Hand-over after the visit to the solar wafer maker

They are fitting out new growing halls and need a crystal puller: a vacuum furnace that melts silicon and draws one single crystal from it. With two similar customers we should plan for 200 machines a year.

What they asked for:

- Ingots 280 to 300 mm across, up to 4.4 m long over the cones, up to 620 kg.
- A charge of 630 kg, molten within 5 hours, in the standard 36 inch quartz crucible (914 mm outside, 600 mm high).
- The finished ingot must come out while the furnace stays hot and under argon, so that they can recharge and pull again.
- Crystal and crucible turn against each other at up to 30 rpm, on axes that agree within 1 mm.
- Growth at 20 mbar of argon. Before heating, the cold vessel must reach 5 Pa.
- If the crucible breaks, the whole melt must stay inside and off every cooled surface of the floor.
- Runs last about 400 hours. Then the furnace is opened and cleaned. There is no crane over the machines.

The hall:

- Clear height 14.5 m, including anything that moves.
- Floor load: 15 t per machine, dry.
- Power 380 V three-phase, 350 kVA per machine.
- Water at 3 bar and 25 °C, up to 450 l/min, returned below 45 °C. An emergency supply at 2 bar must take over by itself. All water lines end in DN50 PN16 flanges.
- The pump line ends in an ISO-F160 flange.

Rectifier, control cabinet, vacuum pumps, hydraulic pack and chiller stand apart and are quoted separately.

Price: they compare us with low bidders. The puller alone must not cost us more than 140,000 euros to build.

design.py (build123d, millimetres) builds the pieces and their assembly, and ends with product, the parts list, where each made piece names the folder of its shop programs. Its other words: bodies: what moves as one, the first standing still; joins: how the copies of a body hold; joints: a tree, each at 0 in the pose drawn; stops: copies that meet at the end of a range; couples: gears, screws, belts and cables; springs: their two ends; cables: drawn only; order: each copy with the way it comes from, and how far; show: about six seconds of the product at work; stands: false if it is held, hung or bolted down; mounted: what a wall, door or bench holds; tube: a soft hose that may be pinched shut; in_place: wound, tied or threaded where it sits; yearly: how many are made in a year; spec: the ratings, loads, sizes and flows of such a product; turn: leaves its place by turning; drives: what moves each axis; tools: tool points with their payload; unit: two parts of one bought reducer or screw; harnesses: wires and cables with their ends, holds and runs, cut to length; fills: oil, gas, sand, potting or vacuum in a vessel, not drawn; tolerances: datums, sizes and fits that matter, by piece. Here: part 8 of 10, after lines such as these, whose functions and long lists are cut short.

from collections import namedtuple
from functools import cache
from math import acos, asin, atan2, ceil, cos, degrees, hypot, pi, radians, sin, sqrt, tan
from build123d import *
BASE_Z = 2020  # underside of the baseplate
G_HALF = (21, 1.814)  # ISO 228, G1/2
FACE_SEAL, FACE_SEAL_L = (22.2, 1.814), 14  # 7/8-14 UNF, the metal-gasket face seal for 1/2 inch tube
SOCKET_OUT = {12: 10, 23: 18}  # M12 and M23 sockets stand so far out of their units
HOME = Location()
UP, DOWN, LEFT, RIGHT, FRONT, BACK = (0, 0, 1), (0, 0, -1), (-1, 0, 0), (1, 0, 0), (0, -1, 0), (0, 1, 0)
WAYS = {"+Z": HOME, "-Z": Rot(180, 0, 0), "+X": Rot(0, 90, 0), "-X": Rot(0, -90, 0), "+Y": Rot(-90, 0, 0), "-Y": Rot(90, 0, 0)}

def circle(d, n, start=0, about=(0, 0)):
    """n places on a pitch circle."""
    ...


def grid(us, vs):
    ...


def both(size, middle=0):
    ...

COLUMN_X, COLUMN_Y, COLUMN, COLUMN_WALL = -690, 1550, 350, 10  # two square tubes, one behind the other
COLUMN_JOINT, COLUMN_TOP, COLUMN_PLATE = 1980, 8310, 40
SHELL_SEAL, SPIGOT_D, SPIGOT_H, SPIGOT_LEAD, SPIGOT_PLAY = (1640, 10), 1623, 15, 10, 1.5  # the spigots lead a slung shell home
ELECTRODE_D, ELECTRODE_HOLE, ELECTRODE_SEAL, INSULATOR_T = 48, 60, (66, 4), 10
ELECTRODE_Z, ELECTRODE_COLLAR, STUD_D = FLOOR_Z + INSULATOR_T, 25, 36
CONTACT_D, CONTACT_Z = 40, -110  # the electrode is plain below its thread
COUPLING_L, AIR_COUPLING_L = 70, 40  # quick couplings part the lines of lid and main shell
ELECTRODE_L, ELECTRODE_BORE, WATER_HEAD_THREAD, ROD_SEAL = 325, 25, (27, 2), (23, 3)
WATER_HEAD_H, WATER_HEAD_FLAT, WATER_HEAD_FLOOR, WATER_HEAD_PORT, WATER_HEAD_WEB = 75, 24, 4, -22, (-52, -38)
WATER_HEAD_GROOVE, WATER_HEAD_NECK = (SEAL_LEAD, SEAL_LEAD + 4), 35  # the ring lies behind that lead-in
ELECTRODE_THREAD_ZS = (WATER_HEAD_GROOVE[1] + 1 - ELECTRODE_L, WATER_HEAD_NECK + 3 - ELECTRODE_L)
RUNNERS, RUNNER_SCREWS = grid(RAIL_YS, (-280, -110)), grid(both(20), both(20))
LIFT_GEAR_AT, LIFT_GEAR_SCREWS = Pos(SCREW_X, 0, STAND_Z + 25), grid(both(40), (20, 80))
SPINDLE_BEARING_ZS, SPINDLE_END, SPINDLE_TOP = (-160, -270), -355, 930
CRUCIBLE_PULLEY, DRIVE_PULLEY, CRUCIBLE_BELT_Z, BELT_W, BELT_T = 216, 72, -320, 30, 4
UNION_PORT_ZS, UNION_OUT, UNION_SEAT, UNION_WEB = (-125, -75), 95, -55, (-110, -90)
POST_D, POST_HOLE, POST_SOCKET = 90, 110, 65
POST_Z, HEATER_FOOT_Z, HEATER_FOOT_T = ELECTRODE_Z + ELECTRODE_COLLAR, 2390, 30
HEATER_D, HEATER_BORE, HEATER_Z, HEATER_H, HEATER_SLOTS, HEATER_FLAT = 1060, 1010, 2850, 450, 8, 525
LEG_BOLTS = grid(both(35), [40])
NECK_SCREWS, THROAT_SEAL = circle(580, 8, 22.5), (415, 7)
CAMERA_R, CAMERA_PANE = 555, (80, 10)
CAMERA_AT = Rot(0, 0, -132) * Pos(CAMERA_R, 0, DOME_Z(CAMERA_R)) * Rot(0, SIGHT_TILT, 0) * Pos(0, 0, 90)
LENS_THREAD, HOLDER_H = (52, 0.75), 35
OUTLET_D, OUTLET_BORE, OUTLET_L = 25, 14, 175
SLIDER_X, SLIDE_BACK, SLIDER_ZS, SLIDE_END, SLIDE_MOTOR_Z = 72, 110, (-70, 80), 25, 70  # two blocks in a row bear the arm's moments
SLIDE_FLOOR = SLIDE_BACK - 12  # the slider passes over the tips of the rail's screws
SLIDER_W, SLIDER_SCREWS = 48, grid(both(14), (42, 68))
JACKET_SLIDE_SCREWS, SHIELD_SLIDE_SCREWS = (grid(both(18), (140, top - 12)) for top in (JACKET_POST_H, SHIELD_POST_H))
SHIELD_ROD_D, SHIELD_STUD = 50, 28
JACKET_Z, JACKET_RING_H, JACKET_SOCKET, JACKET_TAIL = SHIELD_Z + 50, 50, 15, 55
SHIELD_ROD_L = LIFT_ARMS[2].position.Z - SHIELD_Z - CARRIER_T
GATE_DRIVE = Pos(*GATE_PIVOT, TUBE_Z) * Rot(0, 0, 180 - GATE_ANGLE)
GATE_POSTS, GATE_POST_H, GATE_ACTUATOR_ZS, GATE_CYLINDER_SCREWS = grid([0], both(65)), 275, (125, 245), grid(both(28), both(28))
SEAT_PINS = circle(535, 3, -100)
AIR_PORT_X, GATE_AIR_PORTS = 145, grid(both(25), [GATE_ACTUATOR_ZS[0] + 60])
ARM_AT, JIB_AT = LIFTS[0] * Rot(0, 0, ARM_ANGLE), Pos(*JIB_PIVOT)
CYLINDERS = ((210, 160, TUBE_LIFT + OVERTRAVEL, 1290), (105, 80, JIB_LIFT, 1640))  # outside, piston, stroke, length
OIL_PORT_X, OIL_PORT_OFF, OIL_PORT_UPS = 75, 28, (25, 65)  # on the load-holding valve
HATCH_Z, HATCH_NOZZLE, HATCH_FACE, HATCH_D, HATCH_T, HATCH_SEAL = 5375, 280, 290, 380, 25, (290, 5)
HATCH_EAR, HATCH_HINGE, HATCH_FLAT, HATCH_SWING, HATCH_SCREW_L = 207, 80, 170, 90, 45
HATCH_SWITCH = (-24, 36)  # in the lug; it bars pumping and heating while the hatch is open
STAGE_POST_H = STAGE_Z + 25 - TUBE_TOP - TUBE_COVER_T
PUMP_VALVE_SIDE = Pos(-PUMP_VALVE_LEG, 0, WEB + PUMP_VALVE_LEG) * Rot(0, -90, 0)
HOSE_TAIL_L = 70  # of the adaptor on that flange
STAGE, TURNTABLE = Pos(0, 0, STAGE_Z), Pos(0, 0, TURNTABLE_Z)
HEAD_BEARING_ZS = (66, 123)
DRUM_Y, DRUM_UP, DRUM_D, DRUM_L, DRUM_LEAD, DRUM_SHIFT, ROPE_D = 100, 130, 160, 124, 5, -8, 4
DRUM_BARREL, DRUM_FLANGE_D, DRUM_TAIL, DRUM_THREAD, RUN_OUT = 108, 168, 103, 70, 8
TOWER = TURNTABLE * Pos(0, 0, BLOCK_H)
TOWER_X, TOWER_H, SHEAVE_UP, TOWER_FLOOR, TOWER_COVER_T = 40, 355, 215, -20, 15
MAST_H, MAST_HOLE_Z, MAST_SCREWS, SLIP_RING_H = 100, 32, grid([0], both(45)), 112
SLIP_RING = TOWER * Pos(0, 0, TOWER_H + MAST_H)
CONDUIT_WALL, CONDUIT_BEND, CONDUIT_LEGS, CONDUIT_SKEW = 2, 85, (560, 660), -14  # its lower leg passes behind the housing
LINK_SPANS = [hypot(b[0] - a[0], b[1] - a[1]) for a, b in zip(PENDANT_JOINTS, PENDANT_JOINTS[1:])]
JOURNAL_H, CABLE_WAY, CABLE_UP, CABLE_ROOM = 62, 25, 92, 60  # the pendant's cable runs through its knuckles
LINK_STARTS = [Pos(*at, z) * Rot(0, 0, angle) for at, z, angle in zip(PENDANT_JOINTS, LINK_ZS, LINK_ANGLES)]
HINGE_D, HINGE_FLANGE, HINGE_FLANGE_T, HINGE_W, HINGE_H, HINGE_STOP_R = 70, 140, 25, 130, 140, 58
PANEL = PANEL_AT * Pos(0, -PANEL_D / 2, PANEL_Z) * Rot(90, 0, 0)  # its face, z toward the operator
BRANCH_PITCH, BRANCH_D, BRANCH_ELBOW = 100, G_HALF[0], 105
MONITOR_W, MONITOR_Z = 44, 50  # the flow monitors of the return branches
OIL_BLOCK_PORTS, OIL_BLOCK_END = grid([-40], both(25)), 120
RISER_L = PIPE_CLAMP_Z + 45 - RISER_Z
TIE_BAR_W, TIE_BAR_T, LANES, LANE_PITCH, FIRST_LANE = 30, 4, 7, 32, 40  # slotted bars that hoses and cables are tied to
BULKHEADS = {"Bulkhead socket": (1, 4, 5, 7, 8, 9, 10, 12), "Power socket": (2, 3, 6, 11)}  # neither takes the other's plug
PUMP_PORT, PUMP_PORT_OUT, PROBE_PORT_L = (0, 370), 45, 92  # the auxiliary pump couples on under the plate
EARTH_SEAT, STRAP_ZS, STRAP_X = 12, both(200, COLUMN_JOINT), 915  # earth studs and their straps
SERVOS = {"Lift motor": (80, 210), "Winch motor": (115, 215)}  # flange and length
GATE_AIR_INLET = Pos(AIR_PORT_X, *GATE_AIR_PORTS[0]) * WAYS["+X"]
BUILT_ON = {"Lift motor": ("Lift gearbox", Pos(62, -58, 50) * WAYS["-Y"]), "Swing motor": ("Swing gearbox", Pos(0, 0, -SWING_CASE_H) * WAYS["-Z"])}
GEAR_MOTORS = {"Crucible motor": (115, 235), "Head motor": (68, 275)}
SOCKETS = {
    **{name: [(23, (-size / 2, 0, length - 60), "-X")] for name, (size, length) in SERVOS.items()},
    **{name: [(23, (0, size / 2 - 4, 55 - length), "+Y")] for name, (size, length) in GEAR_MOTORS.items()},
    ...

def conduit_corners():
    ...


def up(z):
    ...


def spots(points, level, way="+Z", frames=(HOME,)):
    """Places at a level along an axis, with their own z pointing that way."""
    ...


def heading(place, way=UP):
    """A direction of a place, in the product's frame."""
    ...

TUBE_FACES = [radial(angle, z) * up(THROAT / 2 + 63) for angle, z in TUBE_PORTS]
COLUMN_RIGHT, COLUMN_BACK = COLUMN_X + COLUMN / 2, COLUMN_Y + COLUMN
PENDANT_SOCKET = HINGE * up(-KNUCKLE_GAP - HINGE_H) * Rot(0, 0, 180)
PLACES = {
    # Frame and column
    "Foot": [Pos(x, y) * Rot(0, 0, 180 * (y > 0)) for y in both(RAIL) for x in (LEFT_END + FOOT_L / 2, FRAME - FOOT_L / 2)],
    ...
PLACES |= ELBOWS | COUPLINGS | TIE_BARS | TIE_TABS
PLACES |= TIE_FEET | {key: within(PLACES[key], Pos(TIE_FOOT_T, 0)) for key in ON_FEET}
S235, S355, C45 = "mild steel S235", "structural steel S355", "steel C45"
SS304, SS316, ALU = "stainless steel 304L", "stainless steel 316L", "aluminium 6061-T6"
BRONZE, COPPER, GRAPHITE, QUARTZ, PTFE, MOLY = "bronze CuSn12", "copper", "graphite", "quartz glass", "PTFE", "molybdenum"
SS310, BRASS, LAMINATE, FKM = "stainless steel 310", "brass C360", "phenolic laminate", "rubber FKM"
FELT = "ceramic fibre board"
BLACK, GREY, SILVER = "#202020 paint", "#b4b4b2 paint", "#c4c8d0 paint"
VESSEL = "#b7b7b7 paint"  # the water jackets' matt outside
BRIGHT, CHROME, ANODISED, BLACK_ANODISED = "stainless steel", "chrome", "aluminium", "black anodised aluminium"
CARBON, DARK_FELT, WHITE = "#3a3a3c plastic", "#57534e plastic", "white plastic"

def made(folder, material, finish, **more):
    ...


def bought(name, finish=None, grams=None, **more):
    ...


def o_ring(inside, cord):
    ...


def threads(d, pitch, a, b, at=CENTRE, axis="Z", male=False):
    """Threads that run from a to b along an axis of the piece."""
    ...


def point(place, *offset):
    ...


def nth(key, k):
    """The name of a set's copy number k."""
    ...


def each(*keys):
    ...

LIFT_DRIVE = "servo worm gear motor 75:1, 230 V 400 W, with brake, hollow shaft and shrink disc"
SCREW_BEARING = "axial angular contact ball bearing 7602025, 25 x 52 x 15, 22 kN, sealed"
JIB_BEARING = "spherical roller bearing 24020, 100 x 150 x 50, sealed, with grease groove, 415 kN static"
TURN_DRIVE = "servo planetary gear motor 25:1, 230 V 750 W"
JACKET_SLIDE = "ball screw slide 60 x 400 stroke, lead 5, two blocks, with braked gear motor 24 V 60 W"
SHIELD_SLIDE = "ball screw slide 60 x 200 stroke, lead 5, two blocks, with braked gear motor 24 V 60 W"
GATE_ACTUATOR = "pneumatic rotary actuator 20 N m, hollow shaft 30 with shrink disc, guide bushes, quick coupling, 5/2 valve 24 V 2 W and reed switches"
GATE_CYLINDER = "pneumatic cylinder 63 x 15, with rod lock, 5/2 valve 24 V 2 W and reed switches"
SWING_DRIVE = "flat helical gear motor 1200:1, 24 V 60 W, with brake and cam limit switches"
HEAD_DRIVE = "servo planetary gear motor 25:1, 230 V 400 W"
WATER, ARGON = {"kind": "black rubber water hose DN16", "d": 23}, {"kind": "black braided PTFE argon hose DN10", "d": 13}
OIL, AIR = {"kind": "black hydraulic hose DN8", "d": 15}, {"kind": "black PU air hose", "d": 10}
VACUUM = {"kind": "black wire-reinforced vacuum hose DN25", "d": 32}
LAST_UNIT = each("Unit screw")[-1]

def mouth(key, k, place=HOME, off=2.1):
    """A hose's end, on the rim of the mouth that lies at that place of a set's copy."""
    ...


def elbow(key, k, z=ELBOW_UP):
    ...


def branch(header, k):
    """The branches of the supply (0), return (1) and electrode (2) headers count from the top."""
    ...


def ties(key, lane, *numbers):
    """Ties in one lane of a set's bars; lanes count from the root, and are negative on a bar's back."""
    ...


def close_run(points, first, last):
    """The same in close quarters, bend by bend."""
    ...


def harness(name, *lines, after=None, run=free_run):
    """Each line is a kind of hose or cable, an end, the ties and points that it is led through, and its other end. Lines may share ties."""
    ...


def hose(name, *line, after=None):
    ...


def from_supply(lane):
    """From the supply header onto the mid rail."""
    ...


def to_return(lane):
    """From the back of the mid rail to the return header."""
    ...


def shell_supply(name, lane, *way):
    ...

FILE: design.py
def riser_return(name, outlet, lane, bars, *way):
    """Down the column's side."""
    return hose(f"{name} return", WATER, outlet, *way, *ties("Riser bar", lane, *range(bars, 0, -1)),
                (-330 + 24 * abs(lane), 1130 + 18 * abs(lane), 1270 + 24 * abs(lane)), *to_return(abs(lane)))


def lid_circuit(name, lane, key, bars, supply, back):
    """Its hoses are tied to the frame and the column alone, and stay there when they are uncoupled."""
    return [hose(f"{name} supply", WATER, *from_supply(10 - lane), (-550 + 32 * lane, 1060 - 14 * lane, 1600 - 26 * lane),
                 *ties("Riser bar", lane, *range(1, bars + 1)), *supply, elbow(key, 1)),
            riser_return(name, elbow(key, 2), -lane, len(PLACES["Riser bar"]), *back)]


def electrode_circuit(k, lane, supply, back):
    """Its hoses go on with the elbows, before terminal box and boot, and are screwed to the headers later."""
    early, late = each("Electrode elbow")[-1], {"after": LAST_UNIT}
    return [hose(f"Electrode {k} supply", WATER, branch(0, 7 + lane) | late, *ties("Front tray", lane + 1), *supply,
                 elbow("Electrode elbow", 2 * k - 1), after=early),
            hose(f"Electrode {k} return", WATER, elbow("Electrode elbow", 2 * k), *back, *ties("Front tray", lane, 3), *ties("Post bar", lane),
                 (1010, 720 - 20 * lane, 700 - 95 * lane), branch(2, lane) | late, after=early)]


def tube_way(lane):
    """From the top of the column's back to the tube. The hanging loop gives 800 of lift and 90 degrees of swing."""
    x = COLUMN_RIGHT + FIRST_LANE + LANE_PITCH * (lane + 1)
    return [*ties("Column tray", (-2, -3, 2, 3, 4)[lane], 3), *ties("Loop bar", lane + 2),
            (x, 1225, 7150), (x + 8, 1075 + 8 * lane, 6950), (x + 10, 920 + 18 * lane, 7150),
            *ties("Spine bar", lane + 3, 1, 2), *ties("Arm tray", lane + 3)]


def oil_lines(name, k, way, *routes):
    """The lifting and the lowering line of a cylinder."""
    outside, _, _, length = CYLINDERS[k]
    starts = spots(OIL_BLOCK_PORTS, OIL_BLOCK_END * (1 - 2 * k), way)
    ends = spots([(outside / 2 + OIL_PORT_OFF, z - length) for z in OIL_PORT_UPS], OIL_PORT_X, "+X")
    return [hose(f"{name} oil {word}", OIL, mouth("Oil block", 1, start), *route, mouth(f"{name} cylinder", 1, end))
            for word, start, route, end in zip(("up", "down"), starts, routes, ends)]


UNION_MOUTHS = [mouth("Water union", 1, port) for port in spots(grid([0], UNION_PORT_ZS), UNION_OUT, "+X")]
GATE_MOUTH = mouth("Gate actuator", 1, spots(GATE_AIR_PORTS, AIR_PORT_X, "+X")[1])
NUT_MOUTH = up(FACE_SEAL_L) * WAYS["-Z"]  # an argon hose is screwed into the nut of a gland
RISER_TOP = up(RISER_L)
HOSES = [
    hose("Baseplate supply", WATER, branch(0, 1), (-900, 700, 1520), (-745, 480, 1800), elbow("Baseplate elbow", 1)),
    hose("Baseplate return", WATER, elbow("Baseplate elbow", 2), (690, 180, 1880), (735, 420, 1760), (450, 700, 1580), (170, 920, 1390),
         *to_return(3)),
    *electrode_circuit(1, 1, [*ties("Front tray", 2, 2), (320, 500, 1480)], ties("Baseplate bar", 7)),
    *electrode_circuit(3, 2, ties("Front tray", 3, 2), []),
    *electrode_circuit(2, 3, [(-340, 650, 1400)], [(0, 660, 1560)]),
    *electrode_circuit(4, 4, [*ties("Front tray", 5, 2), (210, 480, 1300), (255, 100, 1490), (150, -165, 1635)],
                       [(220, -230, 1745), *ties("Baseplate bar", -6)]),
    hose("Crucible shaft supply", WATER, branch(0, 12), *ties("Sill bar", 2, 1, 2), (520, 520, 300), UNION_MOUTHS[0]),
    hose("Crucible shaft return", WATER, UNION_MOUTHS[1], (430, 200, 500), (520, 430, 680), (600, 600, 480), *ties("Side rail bar", 1), (1060, 670, 250), branch(2, 5)),
    shell_supply("Lower shell", 1, (700, 985, 2150), elbow("Shell elbow", 1)),
    hose("Lower shell return", WATER, elbow("Shell elbow", 2), (740, 985, 2350), *ties("Deck bar", 1), (1090, 1185, 1610), branch(1, 1)),
    shell_supply("Main shell", 2, (740, 1030, 2520), elbow("Shell coupling", 1)),
    riser_return("Main shell", elbow("Shell coupling", 2), 4, 4, (-280, 1080, 3880)),
    *lid_circuit("Lid", 5, "Lid coupling", 5, [(-300, 1010, 4360)], [(-390, 660, 4890), (-355, 1080, 4830)]),

    *lid_circuit("Cooling jacket", 6, "Jacket coupling", 6, [(-315, 1150, 4950), (-390, 640, 5280)], [(480, 540, 5270), (-190, 1130, 5060)]),
    *lid_circuit("Valve", 7, "Valve coupling", 6, [(-235, 1070, 4720)], [(-245, 1100, 4830)]),
    hose("Tube supply", WATER, branch(0, 2), *ties("Rail comb", 6), (-430, 1100, 1480), (-440, 1750, 1380), *ties("Column bar", 3, 1, 2, 3, 4, 5),
         *tube_way(2), *ties("Tube bar", 1, 3, 2, 1), elbow("Tube elbow", 1)),
    hose("Tube return", WATER, branch(1, 7), (1000, 1320, 950), *ties("Rear tray", -6, 2), (-100, 1400, 1260), (-400, 1820, 1330),
         *ties("Column bar", 4, 1, 2, 3, 4, 5), *tube_way(3), *ties("Tube bar", 2, 4, 5), elbow("Tube elbow", 2)),
    hose("Tube argon", ARGON, mouth("Gas riser", 2, RISER_TOP), (-895, 1820, 5780), (-800, 1965, 5830), *ties("Column bar", 2, 4, 5), *tube_way(0),
         *ties("Tube bar", -1, 4, 5), (20, 430, 10470), mouth("Tube inlet", 1, NUT_MOUTH)),
    hose("Lid argon", ARGON, mouth("Gas riser", 1, RISER_TOP), (-920, 1560, 5720), (-900, 1880, 5560), (-720, 1960, 5150), *ties("Column bar", 2, 3),
         *ties("Column tray", 2, 1, 2), (-480, 850, 4330), (-550, 440, 4590), mouth("Lid inlet", 1, NUT_MOUTH)),
    hose("Tube vacuum", VACUUM, mouth("Pump port", 1, up(-PROBE_PORT_L) * WAYS["-Z"], 10), *ties("Column bar", 6, 1, 2, 3, 4, 5),
         *tube_way(1), *ties("Tube bar", 4, 3, 2), mouth("Pump valve", 1, PUMP_VALVE_SIDE * up(HOSE_TAIL_L), 10)),
    hose("Gate air", AIR, mouth("Air regulator", 1, Pos(-41, 75, -110) * WAYS["+Y"]), (-830, 1935, 6620), *ties("Column bar", 1, 4, 3),
         *ties("Column tray", -4, 1, 2), (-385, 1050, 4290), (-320, 900, 4560), (-290, 760, 5020),
         mouth("Gate actuator", 1, GATE_AIR_INLET * up(AIR_COUPLING_L))),
    hose("Gate cylinder air", AIR, GATE_MOUTH, point(GATE_DRIVE, 215, 12, 265), mouth("Gate cylinder", 1, Pos(79, 0, 40) * WAYS["+X"])),
    *oil_lines("Tube", 0, "+Z", *[[(-520, 1900 + 25 * lane, 4150 - 40 * lane), *ties("Column tray", -lane, 1, 2)] for lane in (2, 3)]),
    *oil_lines("Jib", 1, "-Z", [(-520, 1970, 2650)], [(-500, 1955, 2720)]),
]


# ---- Cables: from the connector plate to each servo motor and signal box, and from the boxes to their units
def cable(kind, d, *cores):
    """Cores are net, colour and amps, in the order of the pins."""
    return {"kind": kind, "d": d, "cores": [[net, str(pin), str(pin), colour, amps] for pin, (net, colour, amps) in enumerate(cores, 1)]}


MOTOR_CORES = (("U", "brown", 4.5), ("V", "black", 4.5), ("W", "grey", 4.5), ("PE", "green-yellow", 0), ("BRAKE+", "red", 0.5),
               ("BRAKE-", "blue", 0.5), ("ENCODER+", "white", 0.1), ("ENCODER-", "violet", 0.1))
WEIGHT_CORES = (("+24V", "orange", 0.1), ("GND", "pink", 0.1), ("WEIGHT", "yellow", 0.02), ("LIMITS", "green", 0.01))
ETHERNET_CORES = (("TX+", "yellow", 0.02), ("TX-", "orange", 0.02), ("RX+", "white", 0.02), ("RX-", "violet", 0.02))  # two twisted pairs
SERVO_CABLE = cable("8x1.0 screened hybrid robot cable, its brake and encoder pairs screened apart", 9.9, *MOTOR_CORES)
CAMERA_CABLE = cable("8x0.14 screened robot cable Cat 6A", 6.9, *[(f"D{pair}{side}", stripe + colour, 0.05)
                     for pair, colour in zip("ABDC", ("orange", "green", "brown", "blue")) for side, stripe in (("+", "white-"), ("-", ""))])
BOX_CABLE, LID_CABLE = (cable("8x1.0 screened robot cable", 9.9, ("+24V", "red", 2), ("GND", "blue", 2 + amps), ("+24V_SAFE", "brown", amps),
                              ("PE", "green-yellow", 0), *ETHERNET_CORES) for amps in (2.5, 5))  # one drive at a time, or a pair of slides
DRIVE_CABLE = cable("4x0.75 screened robot cable", 6.9, ("+24V_SAFE", "brown", 2.5), ("CAN_H", "white", 0.05), ("GND", "blue", 2.5), ("CAN_L", "black", 0.05))
UNIT_CABLE = cable("4x0.34 robot cable", 5.2, ("+24V", "brown", 1.3), ("IO2", "white", 1.3), ("GND", "blue", 1.3), ("IO1", "black", 1.3))
SENSOR_CABLE = cable("4x0.34 screened cable", 5.2, ("+24V", "brown", 0.1), ("SIGNAL+", "white", 0.02), ("GND", "blue", 0.1), ("SIGNAL-", "black", 0.02))
MONITOR_CABLE = cable("4x0.34 screened cable", 5.2, ("+24V", "brown", 0.25), ("CAN_H", "white", 0.05), ("GND", "blue", 0.25), ("CAN_L", "black", 0.05))
WEIGHT_CABLE = cable("4x0.34 screened cable", 5.2, *WEIGHT_CORES)
BRIDGE_CABLE = cable("4x0.34 screened cable", 5.2, ("+10V", "brown", 0.03), ("SIG+", "white", 0), ("GND", "blue", 0.03), ("SIG-", "black", 0))
LIMIT_CABLES = [cable("3x0.34 cable", 5.2, (supply, "brown", 0.03), (output, "white", 0.02), ("GND", "blue", 0.02))
                for supply, output in (("VIN", "LOWER"), ("LOWER", "LIMITS"))]
PENDANT_CABLE = cable("12x0.25 screened robot cable", 8.6, ("+24V", "red 0.75 mm2", 2.2), ("GND", "blue 0.75 mm2", 2.2), *ETHERNET_CORES,
                      ("STOP1_OUT", "brown", 0.02), ("STOP1_IN", "black", 0.02), ("STOP2_OUT", "grey", 0.02), ("STOP2_IN", "pink", 0.02),
                      ("PE", "green-yellow 0.75 mm2", 0))
SCREEN_CABLE = cable("12x0.25 screened robot cable", 8.6, ("+24V_PC", "red 0.75 mm2", 1.9), ("GND", "blue 0.75 mm2", 1.9), *ETHERNET_CORES,
                     ("START", "brown", 0.01), ("RESET", "black", 0.01), ("ASK", "grey", 0.01), ("WARN", "pink", 0.01),
                     ("PE", "green-yellow 0.75 mm2", 0), ("SOUND", "green", 0.01))
BUTTON_NETS = {"Stop button": "STOP1_OUT STOP1_IN STOP2_OUT STOP2_IN", "Start button": "VIN START", "Reset button": "VIN RESET VIN ASK_LAMP",
               "Power lamp": "VIN GND", "Signal lamp": "VIN WARN_LAMP BUZZER"}
EIGHT_POLES = {12: ("Camera",), 23: (*SERVOS, *GEAR_MOTORS, "Slip ring", "Power socket")}  # X-coded; power inserts for 230 V


def plug(unit, k=1, socket=0, turned_to=None):
    """A cable's plug on a socket of a unit's copy; an angled one is turned to where the cable goes."""
    d, foot, way = SOCKETS[unit][socket]
    case, seat = BUILT_ON.get(unit, (unit, HOME))
    place = PLACES[case][k - 1] * seat * Pos(*foot) * WAYS[way] * up(SOCKET_OUT[d])
    turn = {"exit": turned_to, "row": tuple(Vector(heading(place)).cross(Vector(turned_to)))} if turned_to else {"row": heading(place, RIGHT)}
    poles = 8 if unit in EIGHT_POLES[d] else 4 if d == 12 else 12
    return {"on": nth(case, k), "by": f"M{d} {poles}", "at": point(place), "out": heading(place), "keyed": "numbered sleeves", **turn}


def feed(kind, k, *way):
    """From a socket of the connector plate."""
    return kind, next(plug(name, numbers.index(k) + 1) for name, numbers in BULKHEADS.items() if k in numbers), *way


def drop(box, socket, *way, kind=UNIT_CABLE):
    """From the signal box of arm (1), base (2), lifts (3), gas (4) or lid (5)."""
    return kind, plug("Signal box", box, socket), *way


def header_plug(board, k):
    return {"board": nth(board, 1), "ref": f"J{k}", "out": UP, "keyed": "numbered sleeves", "fitted_in_place": True}


def into_amplifier(k):
    outer, mouth, inner = (point(PLACES["Cable gland"][k - 1], 0, 0, z) for z in (26, 20, -9))
    return outer, mouth, *ties("Cable gland", 1, k), inner, header_plug("Amplifier board", k)


def rotor_lead(y):
    """A cable of the slip ring's rotor, as far as the mast's hole."""
    lead = {"on": "Slip ring rotor-1", "by": "lead", "at": point(SLIP_RING, -6, y, -20), "out": DOWN}
    return lead, *[point(TOWER, x, y, TOWER_H + MAST_HOLE_Z + z) for x, z in ((0, 22), (16, 4), (36, -2))]


def button_line(k, name, *way):
    """From a header of the panel's board to the screw terminals of a button or lamp."""
    cores = [(net, colour, 0.15) for net, colour in zip(BUTTON_NETS[name].split(), ("brown", "white", "blue", "black"))]
    place = PLACES[name][0]
    terminals = {"on": nth(name, 1), "by": "screw", "at": point(place, 0, 0, -45), "out": heading(place, DOWN), "row": heading(place, RIGHT), "pitch": 4.5}
    return cable(f"{len(cores)}x0.25 cable", 4, *cores), header_plug("Panel board", k), *[point(PANEL, *at) for at in way], terminals


def pendant_way():
    """Up the hinge's spindle, through the three links and their knuckles, and down behind the screen."""
    way = [point(PENDANT_SOCKET, 0, 0, z) for z in range(-130, HINGE_H + 1, 45)]
    for start, span, onward in zip(LINK_STARTS, LINK_SPANS, (1, 1, -1)):
        corners = [(-4, 0, 30), (-4, 0, CABLE_UP + 4), (span + 4, 0, CABLE_UP - 4 * onward), (span + 4, 0, CABLE_UP + 50 * onward)]
        path, n = FilletPolyline(*corners, radius=38).wire(), ceil(span / 20)
        way += [point(start, *path @ (k / n)) for k in range(n + 1)]
    return way + [point(PANEL, *at) for at in ((0, 260, -60), (0, 225, -60), (25, 155, -90), (105, 60, -98), (105, -100, -80))]


def monitor_link(k):
    """A loop from a flow monitor to the one below it."""
    apex = point(PLACES["Flow monitor"][k - 1], BRANCH_PITCH / 2, -120, MONITOR_Z)
    return MONITOR_CABLE, plug("Flow monitor", k, 1), apex, plug("Flow monitor", k - 1)


def under_outlet(side, lane):
    """On the left the lid's cables dip under its water outlet."""
    return [(-390 - 8 * lane, 400 + 8 * lane, 4595)] * (side == 1)


def lid_way(side, lane=1):
    """From the lid's box forward, on the left (1) or the right (2)."""
    return *ties("Valve tab", lane, side), *under_outlet(side, lane), *ties("Lift tab", lane, side)


def earth_strap(name, k, out, *way):
    """Bridges a bolted, painted joint, from an earth stud to the next."""
    lugs = [{"on": nth("Earth stud", n), "by": "ring M8", "at": point(stud, 0, 0, EARTH_SEAT), "out": [side * v for v in out], "row": heading(stud)}
            for n, side, stud in zip((k, k + 1), (1, -1), PLACES["Earth stud"][k - 1:])]
    return {"name": name, "ends": dict(zip("ab", lugs)), "runs": [["a", *way, "b"]], "wires": [["PE", "a.1", "b.1", "16 mm2 green-yellow", 0]]}


def conduit_way(off):
    """Round the stage and through the conduit, so far beside its middle."""
    path = FilletPolyline(*conduit_corners(), radius=CONDUIT_BEND).wire()
    return [(-80 + 2 * off, 330, 10720), (-90 + 2 * off, 200 + off, 10930),
            *[point(PLACES["Conduit"][0] * Pos(0, off), *path @ (k / 60)) for k in range(61)]]


ARM_WAY = [(-600, 2090, 1200), *ties("Column bar", 5, 1, 2, 3, 4, 5), *tube_way(4)]
HEAD_WAY = [*ARM_WAY, *ties("Tube bar", 3, 4, 5)]
PORT_WAY = [*ties("Arm tray", 1), *ties("Tube bar", -2, 3), *ties("Tube bar", 2, 2, 1)]
SWITCH_WAY = [*ties("Pedestal tab", -1, 2), (-400, 850, 420), *ties("Rail tab", -1, 1, 2)]
HIGH_WAY = [(-480, 1880, 3500), (-560, 1990, 3900), *ties("Column bar", -4, 3, 4), (-780, 2000, 6750), *ties("Column tab", 1, 2)]
GATE_WAY = [(175, 835, 4680), *ties("Gate tab", 1), (110, 740, 5110)]
LID_WAY = [*ties("Column bar", -3, 1, 2), (-540, 1950, 3600), (-430, 1900, 4100), *ties("Column tray", 3, 1, 2)]
GAS_WAYS = [[(-850, 1945, 4440), *ties("Column tab", 1, 3)], [(-850, 1945, 4040), *ties("Column tab", 1, 4)]]
CABLES = [
    earth_strap("Column earth", 2, UP, 450, [COLUMN_X, COLUMN_BACK + 105, COLUMN_JOINT]),
    earth_strap("Furnace earth", 4, FRONT, 265, [STRAP_X, 320, BASE_Z + 45]),
    harness("Base feed",
            feed(SERVO_CABLE, 2, *ties("Pedestal tab", 1, 1, 2), (-440, 850, 450), *ties("Rail tab", 1, 1, 2), (-400, -90, 300), plug("Lift motor")),
            feed(SERVO_CABLE, 3, *ties("Pedestal tab", 1, 1, 2), (-470, 850, 450), *ties("Sill bar", 5), (130, 600, 330), (170, 280, 290),
                 plug("Crucible motor")),
            feed(BOX_CABLE, 1, *ties("Pedestal tab", 1), plug("Signal box", 2, 0, BACK))),
    harness("Column feed",
            feed(BOX_CABLE, 7, *ties("Column bar", -3), (-560, 1990, 2300), (-420, 1880, 2650), plug("Signal box", 3, 0, DOWN)),
            feed(BOX_CABLE, 8, *ties("Column bar", -3, 1, 2), (-600, 2030, 3750), plug("Signal box", 4, 0, DOWN)),
            feed(LID_CABLE, 9, *LID_WAY, (-385, 1130, 4215), (-200, 1010, 4260), plug("Signal box", 5, 0, DOWN)),
            feed(CAMERA_CABLE, 5, *LID_WAY, (-410, 930, 4370), (-330, 640, 4570), (-370, 300, 4585), *ties("Lift tab", -1),
                 (-700, -200, 4440), (-700, -420, 4440), plug("Camera", 1, 0, heading(CAMERA_AT, DOWN)))),
    harness("Arm feed",
            feed(SERVO_CABLE, 6, *HEAD_WAY, (-120, 400, 10680), plug("Head motor")),
            feed(SERVO_CABLE, 11, *HEAD_WAY, *conduit_way(4), point(SLIP_RING, -135, 55, 100),
                 plug("Slip ring", 1, 0, LEFT) | {"fitted_in_place": True}),
            (WEIGHT_CABLE, plug("Signal box", 1, 4, heading(ARM_AT, RIGHT)), point(ARM_AT, 660, 30, 8630), point(ARM_AT, 930, 260, 8700),
             *ties("Tube bar", -3, 4, 5), *conduit_way(-4), point(SLIP_RING, -115, -45, 100), plug("Slip ring", 1, 1, LEFT) | {"fitted_in_place": True}),
            feed(BOX_CABLE, 10, *ARM_WAY[:-1], point(ARM_AT, 340, 250, 8600), plug("Signal box", 1, 0, heading(ARM_AT, BACK))),
            after=nth("Unit screw", 8)),
    harness("Jib feed",  # it hangs in a loop for 1400 of lift
            feed(DRIVE_CABLE, 12, *ties("Column bar", -7, 1, 2, 3, 4), (-690, 2132, 6430), (-615, 2132, 6520), (-537, 2132, 6430),
                 *ties("Jib bar", 7), (-534, 2132, 5900), (-534, 2132, 5300), (-425, 2010, 5120), plug("Swing motor", 2))),
    harness("Lift switches",
            drop(2, 7, *SWITCH_WAY, (-450, 20, 380), plug("Proximity switch", 1)),
            drop(2, 8, *SWITCH_WAY, (-350, 50, 400), *ties("Stand tab", 1), (-430, 0, 1020), plug("Proximity switch", 2))),
    harness("Base units",
            drop(2, 4, *ties("Pedestal tab", 1, 3), (-350, 1170, 1150), plug("Throttle motor"), kind=DRIVE_CABLE),
            drop(2, 3, *ties("Pedestal tab", 1, 3), (-600, 1080, 1050), *ties("Post tab", 1), (-1400, 1010, 960), plug("Water sensor", 1, 0, BACK)),
            drop(2, 2, *ties("Pedestal tab", 1, 3), (-380, 980, 1090), (-250, 700, 1100), *ties("Front tray", -4, 2, 3), (960, 720, 1148),
                 plug("Water sensor", 2)),
            drop(2, 1, *ties("Pedestal tab", 1, 3), *ties("Rear tray", -1, 1, 2), *ties("Post tab", 1, 2), (1000, 1110, 660), (1230, 1140, 480),
                 plug("Water sensor", 3))),
    harness("Flow monitors",
            drop(2, 5, (-420, 1340, 880), (-350, 1020, 1020), (-240, 670, 1080), *ties("Front tray", -5, 2, 3), (980, 660, 1210), (1110, 790, 1440),
                 plug("Flow monitor", 7), kind=MONITOR_CABLE),
            *[monitor_link(k) for k in (*range(2, 8), *range(9, 13))],
            (MONITOR_CABLE, plug("Flow monitor", 1, 1), (1145, 880, 800), (1195, 950, 715), (1205, 1015, 645), plug("Flow monitor", 12))),
    harness("Tube switches",
            drop(3, 3, *ties("Column tray", 4, 1, 2), (-420, 1050, 5000), plug("Tube cylinder", 1, 0)),
            drop(3, 4, *ties("Column tray", 4, 1, 2), plug("Tube cylinder", 1, 1))),
    harness("Column switches",
            drop(3, 1, *HIGH_WAY, plug("Air regulator", 1, 0, UP)),
            drop(3, 2, *HIGH_WAY, *ties("Column tab", 1), (-935, 1170, 7180), plug("Seat switch"))),
    harness("Upper jib switch", drop(3, 8, (-425, 1745, 2865), (-375, 1730, 2940), (-340, 1725, 3785), plug("Jib cylinder", 1, 0)), run=close_run),
    harness("Lower jib switch", drop(3, 7, (-340, 1790, 2630), plug("Jib cylinder", 1, 1))),
    *[harness(f"{name} oil valve", drop(3, 5 + k, (-480, 1920, 2820 - 30 * k), (-680, 2080, 2950), (-750, 2160 + 30 * k, 3250), plug("Oil block", 1, k)))
      for k, name in enumerate(("Jib", "Tube"))],
    harness("Upper gas valves",
            *[drop(4, k - 1, *GAS_WAYS[0], *ties("Gas tab", 1, k + 1), plug("Gas valve", k)) for k in (2, 3)],
            *[drop(4, k - 2, *GAS_WAYS[0], plug("Gas valve", k)) for k in (5, 6)]),
    harness("Lower gas valves",
            drop(4, 5, *GAS_WAYS[1], *ties("Gas tab", 1, 2), plug("Gas valve", 1)), drop(4, 6, *GAS_WAYS[1], plug("Gas valve", 4)),
            drop(4, 7, *GAS_WAYS[1], *ties("Gas tab", 1), plug("Flow controller", 1)), drop(4, 8, *GAS_WAYS[1], plug("Flow controller", 2))),
    *[harness(f"Lid {side}", drop(5, 4 * k - 3, *ties("Valve tab", 1, k), *under_outlet(k, 3), plug("Jacket slide", k, 0, BACK), kind=DRIVE_CABLE),
              drop(5, 4 * k - 2, *lid_way(k), plug("Shield slide", k, 0, BACK), kind=DRIVE_CABLE), after=LAST_UNIT)
      for k, side in enumerate(("left", "right"), 1)],
    harness("Heater temperature",
            drop(2, 6, (-430, 1390, 900), *ties("Pedestal tab", -1, 3), *ties("Riser bar", -2, 1, 2, 3), (-350, 1150, 3290), (100, 1130, 3190),
                 plug("Pyrometer"), kind=SENSOR_CABLE)),
    harness("Lid sensors", drop(5, 4, *ties("Valve tab", -1), *under_outlet(1, 5), plug("Vacuum gauge", 1, 0, BACK))),
    harness("Gate valves", drop(5, 7, *GATE_WAY, plug("Gate actuator")), drop(5, 8, *GATE_WAY, plug("Gate cylinder"))),
    harness("Tube ports", drop(1, 6, *PORT_WAY, plug("Pump valve", 1, 0, UP)),
            drop(1, 7, *PORT_WAY, (200, 330, 5400), plug("Vacuum gauge", 2, 0, heading(TUBE_FACES[0], BACK))),
            drop(1, 8, *PORT_WAY, (160, 255, 5625), *ties("Tube tab", 1), (290, -90, 5520), plug("Hatch switch", 1, 0, RIGHT))),
    harness("Tube swing", drop(1, 5, point(ARM_AT, 300, 150, 8500), *ties("Spine bar", 1, 2, 1), *ties("Spine tab", 1, 1, 2), point(ARM_AT, 280, 125, 5520),
                               plug("Swing motor", 1, 0, heading(ARM_AT, BACK)), kind=DRIVE_CABLE)),
    harness("Winch feed", (SERVO_CABLE, *rotor_lead(-4.5), point(TOWER, 72, -2, 352), *ties("Cable saddle", 1, 1, 2), point(TURNTABLE, 120, -130, 280),
                           plug("Winch motor", 1, 0, LEFT) | {"fitted_in_place": True}), after="@head", run=close_run),
    harness("Head sensors",
            (WEIGHT_CABLE, *rotor_lead(5.5), point(TOWER, 105, 50, 412), *into_amplifier(1)),
            (BRIDGE_CABLE, plug("Load pin"), point(TOWER, 106, 120, 392), *into_amplifier(2)),
            *[(kind, plug("Drum switch", k, 0, UP), *ties("Cable saddle", 1, 3, 4), point(TOWER, 45, 275, 350 + 10 * k),
               point(TOWER, 128 - 12 * k, 205 + 10 * k, 415 + 7 * k), *into_amplifier(2 + k)) for k, kind in enumerate(LIMIT_CABLES, 1)], after="@head", run=close_run),
    harness("Pendant feed",
            feed(PENDANT_CABLE, 4, (-545, 2080, 880), *ties("Pedestal tab", -1), (-370, 1450, 1050), (-405, 1290, 1400), *ties("Riser bar", -3, 1, 2, 3),
                 (-330, 1315, 3450), *pendant_way(), header_plug("Panel board", 1)), after=LAST_UNIT, run=close_run),
    harness("Panel wiring",
            (SCREEN_CABLE, header_plug("Panel board", 2), *[point(PANEL, *at) for at in ((100, -120, -66), (100, 45, -72), (50, 96, -74))], plug("Touch screen")),
            button_line(3, "Stop button", (200, -170, -80)), button_line(4, "Start button", (205, -95, -90)),
            button_line(5, "Reset button", (168, -130, -78), (205, 20, -88)), button_line(6, "Power lamp", (160, -60, -85), (200, 105, -88)),
            button_line(7, "Signal lamp", (161, -120, -95), (175, 0, -100), (197, 110, -92)), after=LAST_UNIT, run=close_run),
]

product = {
    "name": "Czochralski silicon crystal puller",
    "yearly": 200,
    "pieces": {
        # Frame and column
        "Foot": made("foot", S235, BLACK),
        "Sill": made("sill", S235, BLACK),
        "Front beam": made("front_beam", S235, BLACK),
        "Rear beam": made("rear_beam", S235, BLACK),
        "Side rail": made("side_rail", S235, BLACK),
        "Drive rail": made("drive_rail", S235, BLACK),
        "Post": made("post", S235, BLACK),
        "Knee": made("knee", S235, BLACK),
        "Diagonal": made("diagonal", S235, BLACK),
        "Outrigger brace": made("outrigger_brace", S235, BLACK),
        "Rear brace": made("rear_brace", S235, BLACK),
        "Mid rail": made("mid_rail", S235, BLACK),
        "Deck gusset": made("deck_gusset", S235, BLACK),
        "Deck pad": made("deck_pad", S235, BLACK),
        "Column flange": made("column_flange", S235, BLACK),
        "Pedestal tube": made("pedestal_tube", S235, BLACK),
        "Pedestal tie": made("pedestal_tie", S235, BLACK),
        "Column tube": made("column_tube", S235, BLACK),
        "Column cap": made("column_cap", S235, BLACK),
        "Foot gusset": made("foot_gusset", S235, BLACK),
        "Head gusset": made("head_gusset", S235, BLACK),
        "Column bolt": bought("ISO4017 M24x110"),
        # Baseplate, electrodes and exhaust
        "Baseplate": made("baseplate", SS304, BRIGHT),
        "Baseplate cover": made("baseplate_cover", SS304, BRIGHT),
        "Electrode bush": made("electrode_bush", PTFE, WHITE),
        "Electrode": made("electrode", COPPER, "copper", threads=threads(STUD_D, 4, ELECTRODE_COLLAR + 9, ELECTRODE_COLLAR + 50, male=True)
            + threads(ELECTRODE_D, 5, CONTACT_Z, -70, male=True) + threads(*WATER_HEAD_THREAD, *ELECTRODE_THREAD_ZS)),
        "Electrode washer": made("electrode_washer", LAMINATE, "#8a5a2b plastic"),
        "Electrode nut": bought("ISO4035 M48"),
        "Water head": made("water_head", BRASS, "brass", threads=threads(*WATER_HEAD_THREAD, WATER_HEAD_GROOVE[1], WATER_HEAD_NECK, male=True)
            + threads(*G_HALF, -WATER_HEAD_H, WATER_HEAD_WEB[0]) + threads(*G_HALF, WATER_HEAD_FLOOR, WATER_HEAD_FLAT, [(0, WATER_HEAD_PORT)], "X")),
        "Electrode boot": made("electrode_boot", "silicone", "grey rubber"),
        "Electrode tube": made("electrode_tube", COPPER, "copper"),
        "Bus clamp": made("bus_clamp", COPPER, BLACK),
        "Long side bar": made("long_side_bar", COPPER, BLACK),
        "Short side bar": made("short_side_bar", COPPER, BLACK),
        "Short bottom bar": made("short_bottom_bar", COPPER, BLACK),
        "Long bottom bar": made("long_bottom_bar", COPPER, BLACK),
        "Bus beam": made("bus_beam", LAMINATE, "#8a5a2b plastic"),
        "Terminal box": made("terminal_box", SS304, BLACK),
        "Exhaust flange": made("exhaust_flange", SS304, BRIGHT),
        "Centring ring": bought("ISO160 centring ring with FKM O-ring and outer ring", ANODISED, 110),
        "Exhaust drop": made("exhaust_drop", SS304, BRIGHT),
        "Exhaust branch": made("exhaust_branch", SS304, BRIGHT),
        "Exhaust main": made("exhaust_main", SS304, BRIGHT),
        "Exhaust tail": made("exhaust_tail", SS304, BRIGHT),
        "Exhaust outlet": made("exhaust_outlet", SS304, BRIGHT),
        "Collector": made("collector", SS304, BRIGHT),
        "Collector cap": made("collector_cap", SS304, BRIGHT),
        "Collector mouth": made("collector_mouth", SS304, BRIGHT),
        "Cleaning port": made("cleaning_port", SS304, BRIGHT),
        "Cleaning cover": made("cleaning_cover", SS304, BRIGHT),
        "Throttle body": made("throttle_body", SS304, BRIGHT),
        "Throttle spindle": made("throttle_spindle", SS304, BRIGHT),
        "Throttle vane": made("throttle_vane", SS304, BRIGHT),
        "Throttle motor": bought("stepper gear motor 50:1, 24 V 20 W, with encoder", SILVER, 1800),
        "Throttle output": bought("stepper gear motor 50:1, 24 V 20 W, with encoder", "steel", 100),
        # Crucible drive
        "Stand foot": made("stand_foot", S235, BLACK),
        "Stand head": made("stand_head", S235, SILVER),
        "Stand shim": made("stand_shim", SS304, BRIGHT),
        "Stand": made("stand", S235, SILVER),
        "Profile rail": bought("profile rail guide 30 x 920 with two blocks", "steel", 4100),
        "Rail block": bought("profile rail guide 30 x 920 with two blocks", "steel", 880, threads=threads(8, 1.25, 33, 45, RUNNER_SCREWS, "X")),
        "Screw block": made("screw_block", S235, BRIGHT),
        "Screw bearing outer": bought(SCREW_BEARING, "steel", 90),
        "Screw bearing inner": bought(SCREW_BEARING, "steel", 70),
        "Ball screw": bought("ball screw 32x5, ends machined, with flange nut", "steel", 5900),
        "Ball nut": bought("ball screw 32x5, ends machined, with flange nut", "steel", 700),
        "Nut bracket": made("nut_bracket", S235, BRIGHT),
        "Lift gearbox": bought(LIFT_DRIVE, BLACK, 7100, threads=threads(8, 1.25, -50, -35, LIFT_GEAR_SCREWS, "X")),
        "Lift output": bought(LIFT_DRIVE, "steel", 500),
        "Saddle": made("saddle", SS304, BRIGHT),
        "Table": made("table", SS304, BRIGHT),
        "Table cheek": made("table_cheek", SS304, BRIGHT),
        "Spindle housing": made("spindle_housing", SS304, BRIGHT),
        "Crucible seal": bought("ferrofluid seal cartridge 100 x 170 x 80, with static O-rings", BRIGHT, 8500),
        "Spindle bearing outer": bought("BEARING 6218"),
        "Spindle bearing inner": bought("BEARING 6218"),
        "Spindle spacer": made("spindle_spacer", SS304, BRIGHT),
        "Crucible shaft": made("crucible_shaft", SS316, BRIGHT, threads=threads(90, 2, SPINDLE_END, CRUCIBLE_BELT_Z - 3, male=True)
            + threads(40, 1.5, SPINDLE_END, SPINDLE_END + 30)),
        "Shaft tube": made("shaft_tube", SS316, BRIGHT),
        "Crucible pulley": made("crucible_pulley", ALU, ANODISED),
        "Spindle nut": bought("self-locking bearing nut M90x2 with friction ring, size KM18", "steel", 550, threads=threads(90, 2, 0, 16)),
        "Crucible belt": bought("ribbed belt 8PK 875", "black rubber", 145, material="rubber"),
        "Belt guard": made("belt_guard", SS304, BRIGHT),
        "Motor post": made("motor_post", SS304, BRIGHT),
        "Motor plate": made("motor_plate", ALU, ANODISED),
        "Crucible motor": bought(TURN_DRIVE, BLACK, 7500, threads=threads(8, 1.25, -20, 0, circle(130, 4, 45))),
        "Crucible motor shaft": bought(TURN_DRIVE, "steel", 350),
        "Water union": bought("two-way rotary water union DN20", BRIGHT, 3200),
        "Water union rotor": bought("two-way rotary water union DN20", BRIGHT, 700, threads=threads(40, 1.5, 0, 25, male=True)),
        "Bellows flange": made("bellows_flange", SS304, BRIGHT),
        "Crucible bellows": made("crucible_bellows", SS316, BRIGHT),
        # Shells and hot zone
        "Foot flange": made("foot_flange", SS304, BRIGHT),
        "Seat flange": made("seat_flange", SS304, BRIGHT),
        "Shell seal": o_ring(*SHELL_SEAL),
        "Lower wall": made("lower_wall", SS316, BRIGHT),
        "Lower jacket": made("lower_jacket", SS304, VESSEL),
        "Main wall": made("main_wall", SS316, BRIGHT),
        "Main jacket": made("main_jacket", SS304, VESSEL),
        "Shell baffle": made("shell_baffle", SS304, BRIGHT),
        "Probe port": made("probe_port", SS316, BRIGHT),
        "Probe ring": bought("KF25 centring ring with FKM O-ring", BRIGHT, 8),
        "Probe blank": bought("KF25 blank flange", BRIGHT, 40),
        "Probe clamp": bought("KF25 clamp", ANODISED, 35),
        "Shell lug": made("shell_lug", SS304, VESSEL),
        "Bottom felt": made("bottom_felt", FELT, DARK_FELT),
        "Spill tray": made("spill_tray", GRAPHITE, CARBON),
        "Shaft sleeve": made("shaft_sleeve", GRAPHITE, CARBON),
        "Lower liner": made("lower_liner", GRAPHITE, CARBON),
        "Lower felt": made("lower_felt", FELT, DARK_FELT),
        "Main liner": made("main_liner", GRAPHITE, CARBON),
        "Main felt": made("main_felt", FELT, DARK_FELT),
        "Top cover": made("top_cover", GRAPHITE, CARBON),
        "Top felt": made("top_felt", FELT, DARK_FELT),
        "Heater post": made("heater_post", GRAPHITE, CARBON, threads=threads(STUD_D, 4, 0, POST_SOCKET)
            + threads(STUD_D, 4, HEATER_FOOT_Z - POST_Z - POST_SOCKET, HEATER_FOOT_Z - POST_Z)),
        "Heater bolt": made("heater_bolt", GRAPHITE, CARBON, threads=threads(STUD_D, 4, -80, -25, male=True)),
        "Leg bolt": made("leg_bolt", GRAPHITE, CARBON, threads=threads(20, 2.5, -50, -25, male=True)),
        "Bottom heater": made("bottom_heater", GRAPHITE, CARBON),
        "Heater leg": made("heater_leg", GRAPHITE, CARBON),
        "Side heater": made("side_heater", GRAPHITE, CARBON,
            threads=[t for side in both(1) for t in threads(20, 2.5, side * 503, side * HEATER_FLAT, LEG_BOLTS, "X")]),
        "Support rod": made("support_rod", GRAPHITE, CARBON),
        "Crucible tray": made("crucible_tray", GRAPHITE, CARBON),
        "Susceptor petal": made("susceptor_petal", GRAPHITE, CARBON),
        "Crucible": bought("fused quartz crucible 36 inch", WHITE, 60000, material="glass"),
        # Lid, its lifts and the isolation valve
        "Inner head": made("inner_head", SS316, BRIGHT),
        "Outer head": made("outer_head", SS304, VESSEL),
        "Lid baffle": made("lid_baffle", SS304, BRIGHT),
        "Neck wall": made("neck_wall", SS316, BRIGHT),
        "Neck jacket": made("neck_jacket", SS304, VESSEL),
        "Neck flange": made("neck_flange", SS304, VESSEL),
        "Neck outlet": made("neck_outlet", SS304, BRIGHT, threads=threads(*G_HALF, OUTLET_L, OUTLET_L + 14, male=True)),
        "Lid rib": made("lid_rib", SS304, VESSEL),
        "Window nozzle": made("window_nozzle", SS316, BRIGHT),
        "Window gasket": made("window_gasket", FKM, "black rubber"),
        "Window pane": made("window_pane", QUARTZ, "clear"),
        "Window frame": made("window_frame", ALU, ANODISED),
        "Lid port": made("lid_port", SS316, BRIGHT),
        "Camera pane": made("camera_pane", QUARTZ, "clear"),
        "Camera cushion": made("camera_cushion", PTFE, WHITE),
        "Camera holder": made("camera_holder", ALU, ANODISED, threads=threads(*LENS_THREAD, CAMERA_PANE[1] + 2, HOLDER_H)),
        "Camera": bought("GigE diameter camera with lens in a tube housing, PoE 48 V 4 W", ANODISED, 900, threads=threads(*LENS_THREAD, -15, 0, male=True)),
        "Pyrometer": bought("two-colour pyrometer 700 to 1800 C, 24 V 2 W", BRIGHT, 450, threads=threads(*LENS_THREAD, -15, 0, male=True)),
        "Gauge port": made("gauge_port", SS316, VESSEL),
        "Gauge ring": bought("KF50 centring ring with FKM O-ring", BRIGHT, 18),
        "Gauge clamp": bought("KF50 clamp", ANODISED, 70),
        "Vacuum gauge": bought("diaphragm vacuum gauge 100 mbar KF50, 24 V 1 W", "#3c3c40 paint", 350),
        "Relief valve": bought("relief valve 0.05 bar KF50", BRIGHT, 320),  # without its claws the main shell would lift at 0.13 bar
        "Lift base": made("lift_base", SS304, BRIGHT),
        "Jacket post": made("jacket_post", SS304, BRIGHT),
        "Shield post": made("shield_post", SS304, BRIGHT),
        "Jacket slide": bought(JACKET_SLIDE, BRIGHT, 6500, threads=threads(6, 1, SLIDE_FLOOR, SLIDE_BACK, JACKET_SLIDE_SCREWS, "X")),
        "Shield slide": bought(SHIELD_SLIDE, BRIGHT, 4500, threads=threads(6, 1, SLIDE_FLOOR, SLIDE_BACK, SHIELD_SLIDE_SCREWS, "X")),
        "Jacket slider": bought(JACKET_SLIDE, "steel", 1200, threads=threads(6, 1, SLIDER_X, SLIDER_X + 14, SLIDER_SCREWS, "X")),
        "Shield slider": bought(SHIELD_SLIDE, "steel", 1200, threads=threads(6, 1, SLIDER_X, SLIDER_X + 14, SLIDER_SCREWS, "X")),
        "Lift arm": made("lift_arm", SS304, BRIGHT),
        "Rod seal": o_ring(*ROD_SEAL),
        "Jacket bellows": made("jacket_bellows", SS316, "#45464b steel"),
        "Shield bellows": made("shield_bellows", SS316, "#45464b steel"),
        "Jacket pipe": made("jacket_pipe", SS316, BRIGHT, threads=threads(24, 3, 20, JACKET_TAIL, male=True)
            + threads(*G_HALF, JACKET_TAIL, JACKET_TAIL + 14, male=True)),
        "Jacket ring": made("jacket_ring", SS316, BRIGHT),
        "Jacket plug": made("jacket_plug", SS316, BRIGHT),
        "Jacket inner cone": made("jacket_inner_cone", SS316, BRIGHT),
        "Jacket outer cone": made("jacket_outer_cone", SS316, BRIGHT),
        "Jacket divider": made("jacket_divider", SS316, BRIGHT),
        "Shield rod": made("shield_rod", SS316, BRIGHT, threads=threads(24, 3, 20, 52, male=True)
            + threads(24, 3, -SHIELD_ROD_L - SHIELD_STUD, -SHIELD_ROD_L - 6, male=True)),
        "Shield carrier": made("shield_carrier", SS310, BRIGHT),
        "Heat shield": made("heat_shield", GRAPHITE, CARBON),
        "Shield felt": made("shield_felt", FELT, DARK_FELT),
        "Shield liner": made("shield_liner", GRAPHITE, CARBON),
        "Throat seal": o_ring(*THROAT_SEAL),
        "Valve floor": made("valve_floor", SS304, VESSEL),
        "Valve wall": made("valve_wall", SS316, BRIGHT),
        "Valve jacket": made("valve_jacket", SS304, VESSEL),
        "Valve baffle": made("valve_baffle", SS304, BRIGHT),
        "Valve rim": made("valve_rim", SS304, VESSEL),
        "Valve seal": bought("FKM square cord ring 5 x 2950", "black rubber", 135, material=FKM),
        "Valve cover": made("valve_cover", SS304, VESSEL,
            threads=threads(12, 1.75, -25, 0, SEAT_PINS + [point(GATE_DRIVE, *p)[:2] for p in GATE_POSTS])),
        "Seat pin": made("seat_pin", SS304, BRIGHT, threads=threads(12, 1.75, -18, -4.4, male=True)),
        "Gate gland": made("gate_gland", SS304, BRIGHT),
        "Gland bush": made("gland_bush", "PEEK", "#c9b994 plastic"),
        "Gate": made("gate", SS316, BRIGHT),
        "Gate shield": made("gate_shield", SS310, BRIGHT),
        "Gate arm": made("gate_arm", SS316, BRIGHT),
        "Gate spindle": made("gate_spindle", SS316, BRIGHT),
        "Gate post": made("gate_post", SS304, CHROME, threads=threads(12, 1.75, -18, -4.4, male=True)),
        "Gate actuator": bought(GATE_ACTUATOR, "#6a6d76 paint", 5500, threads=threads(16, 1.5, GATE_ACTUATOR_ZS[1] - 22, GATE_ACTUATOR_ZS[1])),
        "Gate actuator hub": bought(GATE_ACTUATOR, "steel", 900),
        "Gate yoke": made("gate_yoke", SS304, BRIGHT),
        "Gate cylinder": bought(GATE_CYLINDER, ANODISED, 3200, threads=threads(8, 1.25, 0, 18, GATE_CYLINDER_SCREWS)),
        "Gate cylinder rod": bought(GATE_CYLINDER, CHROME, 900, threads=threads(16, 1.5, -20, 0, male=True)),
        # Lifts, swing arm and jib
        "Guide pad": made("guide_pad", S235, BLACK),
        "Hanger pad": made("hanger_pad", S235, BLACK),

        "Lower guide": made("shaft_guide", S355, BLACK),
        "Upper guide": made("shaft_guide", S355, SILVER),
        "Guide bush": made("guide_bush", BRONZE, "bronze"),
        "Shaft bush": made("shaft_bush", BRONZE, "bronze"),
        "Jib bearing outer": bought(JIB_BEARING, "steel", 2200),
        "Jib bearing inner": bought(JIB_BEARING, "steel", 950),
        "Grease nipple": bought("grease nipple DIN 71412 A M6", "zinc steel", 3, threads=threads(6, 1, -5.5, 0, male=True)),
        "Guide key": made("guide_key", BRONZE, "bronze"),
        "Hanger plate": made("hanger_plate", S235, BLACK),
        "Hanger cheek": made("hanger_cheek", S235, BLACK),
        "Tube cylinder": bought("hydraulic cylinder 160/90 x 810, with load-holding valve and end switches", CHROME, 135000),
        "Tube cylinder rod": bought("hydraulic cylinder 160/90 x 810, with load-holding valve and end switches", CHROME, 65000),
        "Jib cylinder": bought("hydraulic cylinder 80/70 x 1400, with spigot foot, ball rod end, load-holding valve and end switches", SILVER, 60000),
        "Jib cylinder rod": bought("hydraulic cylinder 80/70 x 1400, with spigot foot, ball rod end, load-holding valve and end switches", CHROME, 52000),
        "Tube lift shaft": made("tube_lift_shaft", C45, CHROME),
        "Jib lift shaft": made("jib_lift_shaft", "alloy steel 42CrMo4", CHROME),
        "Shaft cap": made("shaft_cap", SS304, BRIGHT),
        "Jib collar": made("jib_collar", SS304, BRIGHT),
        "Swing gear": made("swing_gear", C45, "steel"),
        "Shaft pin": bought("ISO2338 20x130"),
        "Thrust race": bought("thrust ball bearing 51120", "steel", 620),
        "Thrust washer": bought("thrust ball bearing 51120", "steel", 350),
        "Swing pinion": made("swing_pinion", C45, "steel"),
        "Swing gearbox": bought(SWING_DRIVE, SILVER, 20000),
        "Swing output": bought(SWING_DRIVE, "steel", 900),
        "Shaft key": bought("parallel key DIN 6885 A 10x8x32", "steel", 19),
        "Drive seat": made("drive_seat", S235, BLACK),
        "Thrust hub": made("swing_hub", S355, SILVER),
        "Swing hub": made("swing_hub", S355, BLACK),
        "Jib hub": made("jib_hub", S355, BLACK),
        "Seat flag": made("seat_flag", S235, BLACK),
        "Arm spine": made("arm_spine", S235, BLACK),
        "Arm beam": made("arm_beam", S235, BLACK),
        "Arm stile": made("arm_stile", S235, BLACK),
        "Arm web": made("arm_web", S235, BLACK),
        "Web rib": made("web_rib", S235, BLACK),
        "Jib spine": made("jib_spine", S235, BLACK),
        "Jib web": made("jib_web", S355, BLACK),
        "Jib flange": made("jib_flange", S355, BLACK),
        "Jib sole": made("jib_sole", S355, BLACK),
        "Jib eye": made("jib_eye", S355, BLACK),
        "Jib tail": made("jib_tail", S235, BLACK),
        # Receiving tube
        "Tube foot": made("tube_foot", SS304, VESSEL),
        "Tube wall": made("tube_wall", SS316, BRIGHT),
        "Tube jacket": made("tube_jacket", SS304, VESSEL),
        "Tube baffle": made("tube_baffle", SS304, BRIGHT),
        "Pump valve": bought("electromagnetic angle valve KF50 with hose tail DN25, 24 V 8 W", ANODISED, 2600),
        "Tube flange": made("tube_flange", SS304, VESSEL),
        "Tube cover": made("tube_cover", SS304, VESSEL),
        "Tube bracket": made("tube_bracket", SS304, BLACK),
        "Nut plate": made("nut_plate", S355, BLACK),
        "Hatch nozzle": made("hatch_nozzle", SS316, BRIGHT),
        "Hatch seal": o_ring(*HATCH_SEAL),
        "Hatch fork": made("hatch_fork", SS304, BRIGHT),
        "Hatch pin": bought("ISO2338 12x140"),
        "Hatch lug": made("hatch_lug", SS304, BRIGHT, threads=threads(12, 1.75, -25, 0) + threads(12, 1, -25, 0, [HATCH_SWITCH])),
        "Hatch": made("hatch", SS304, BRIGHT),
        "Hatch screw": bought("star knob screw DIN 6336 M12x45, stainless", BRIGHT, 260, threads=threads(12, 1.75, -HATCH_SCREW_L, 0, male=True)),
        "Sight nozzle": made("sight_nozzle", SS316, BRIGHT),
        "Sight pane": made("sight_pane", QUARTZ, "clear"),
        "Sight cushion": made("sight_cushion", PTFE, WHITE),
        "Sight ring": made("sight_ring", SS304, BRIGHT),
        # Pull head
        "Stage post": made("stage_post", SS304, BRIGHT, threads=threads(24, 3, STAGE_POST_H - 80, STAGE_POST_H, male=True)),
        "Stage bellows": made("stage_bellows", SS316, "#45464b steel"),
        "Stage": made("stage", SS304, BRIGHT),
        "Head housing": made("head_housing", SS304, BRIGHT),
        "Head seal": bought("ferrofluid seal cartridge 50 x 120 x 50, with static O-rings", BRIGHT, 3300),
        "Head bearing outer": bought("BEARING 6212"),
        "Head bearing inner": bought("BEARING 6212"),
        "Head spacer": made("head_spacer", SS304, BRIGHT),
        "Head nut": bought("self-locking bearing nut M60x2 with friction ring, size KM12", "steel", 170, threads=threads(60, 2, 0, 11)),
        "Head shaft": made("head_shaft", "stainless steel 17-4PH", BRIGHT, threads=threads(60, 2, 53, HEAD_BEARING_ZS[0], male=True)),
        "Rope guide": made("rope_guide", "PEEK", "#c9b994 plastic"),
        "Head pulley": made("head_pulley", ALU, BLACK_ANODISED),
        "Head motor plate": made("head_motor_plate", SS304, BRIGHT),
        "Head motor": bought(HEAD_DRIVE, SILVER, 3200, threads=threads(6, 1, -20, 0, circle(75, 4, 45))),
        "Head motor shaft": bought(HEAD_DRIVE, "steel", 300),
        "Head belt": bought("ribbed belt 8PK 1095", "black rubber", 180, material="rubber"),
        "Turntable": made("turntable", ALU, ANODISED),
        "Counterweight": made("counterweight", SS304, BRIGHT),
        "Winch block": made("winch_block", ALU, ANODISED),
        "Winch pot": made("winch_pot", ALU, ANODISED),
        "Pot cap": made("pot_cap", ALU, ANODISED),
        "Winch seal": bought("ferrofluid feedthrough for a shaft of 30, flanged", BRIGHT, 1700),
        "Winch bearing outer": bought("BEARING 6206"),
        "Winch bearing inner": bought("BEARING 6206"),
        "Spline shaft": bought("ball spline 40 with two-flat flange nut, ends machined", "steel", 4900),
        "Spline nut": bought("ball spline 40 with two-flat flange nut, ends machined", "steel", 1500),
        "Drum": made("drum", SS304, BRIGHT, threads=threads(DRUM_THREAD, DRUM_LEAD, -DRUM_L / 2 - DRUM_TAIL, -DRUM_L / 2 - RUN_OUT, male=True)),
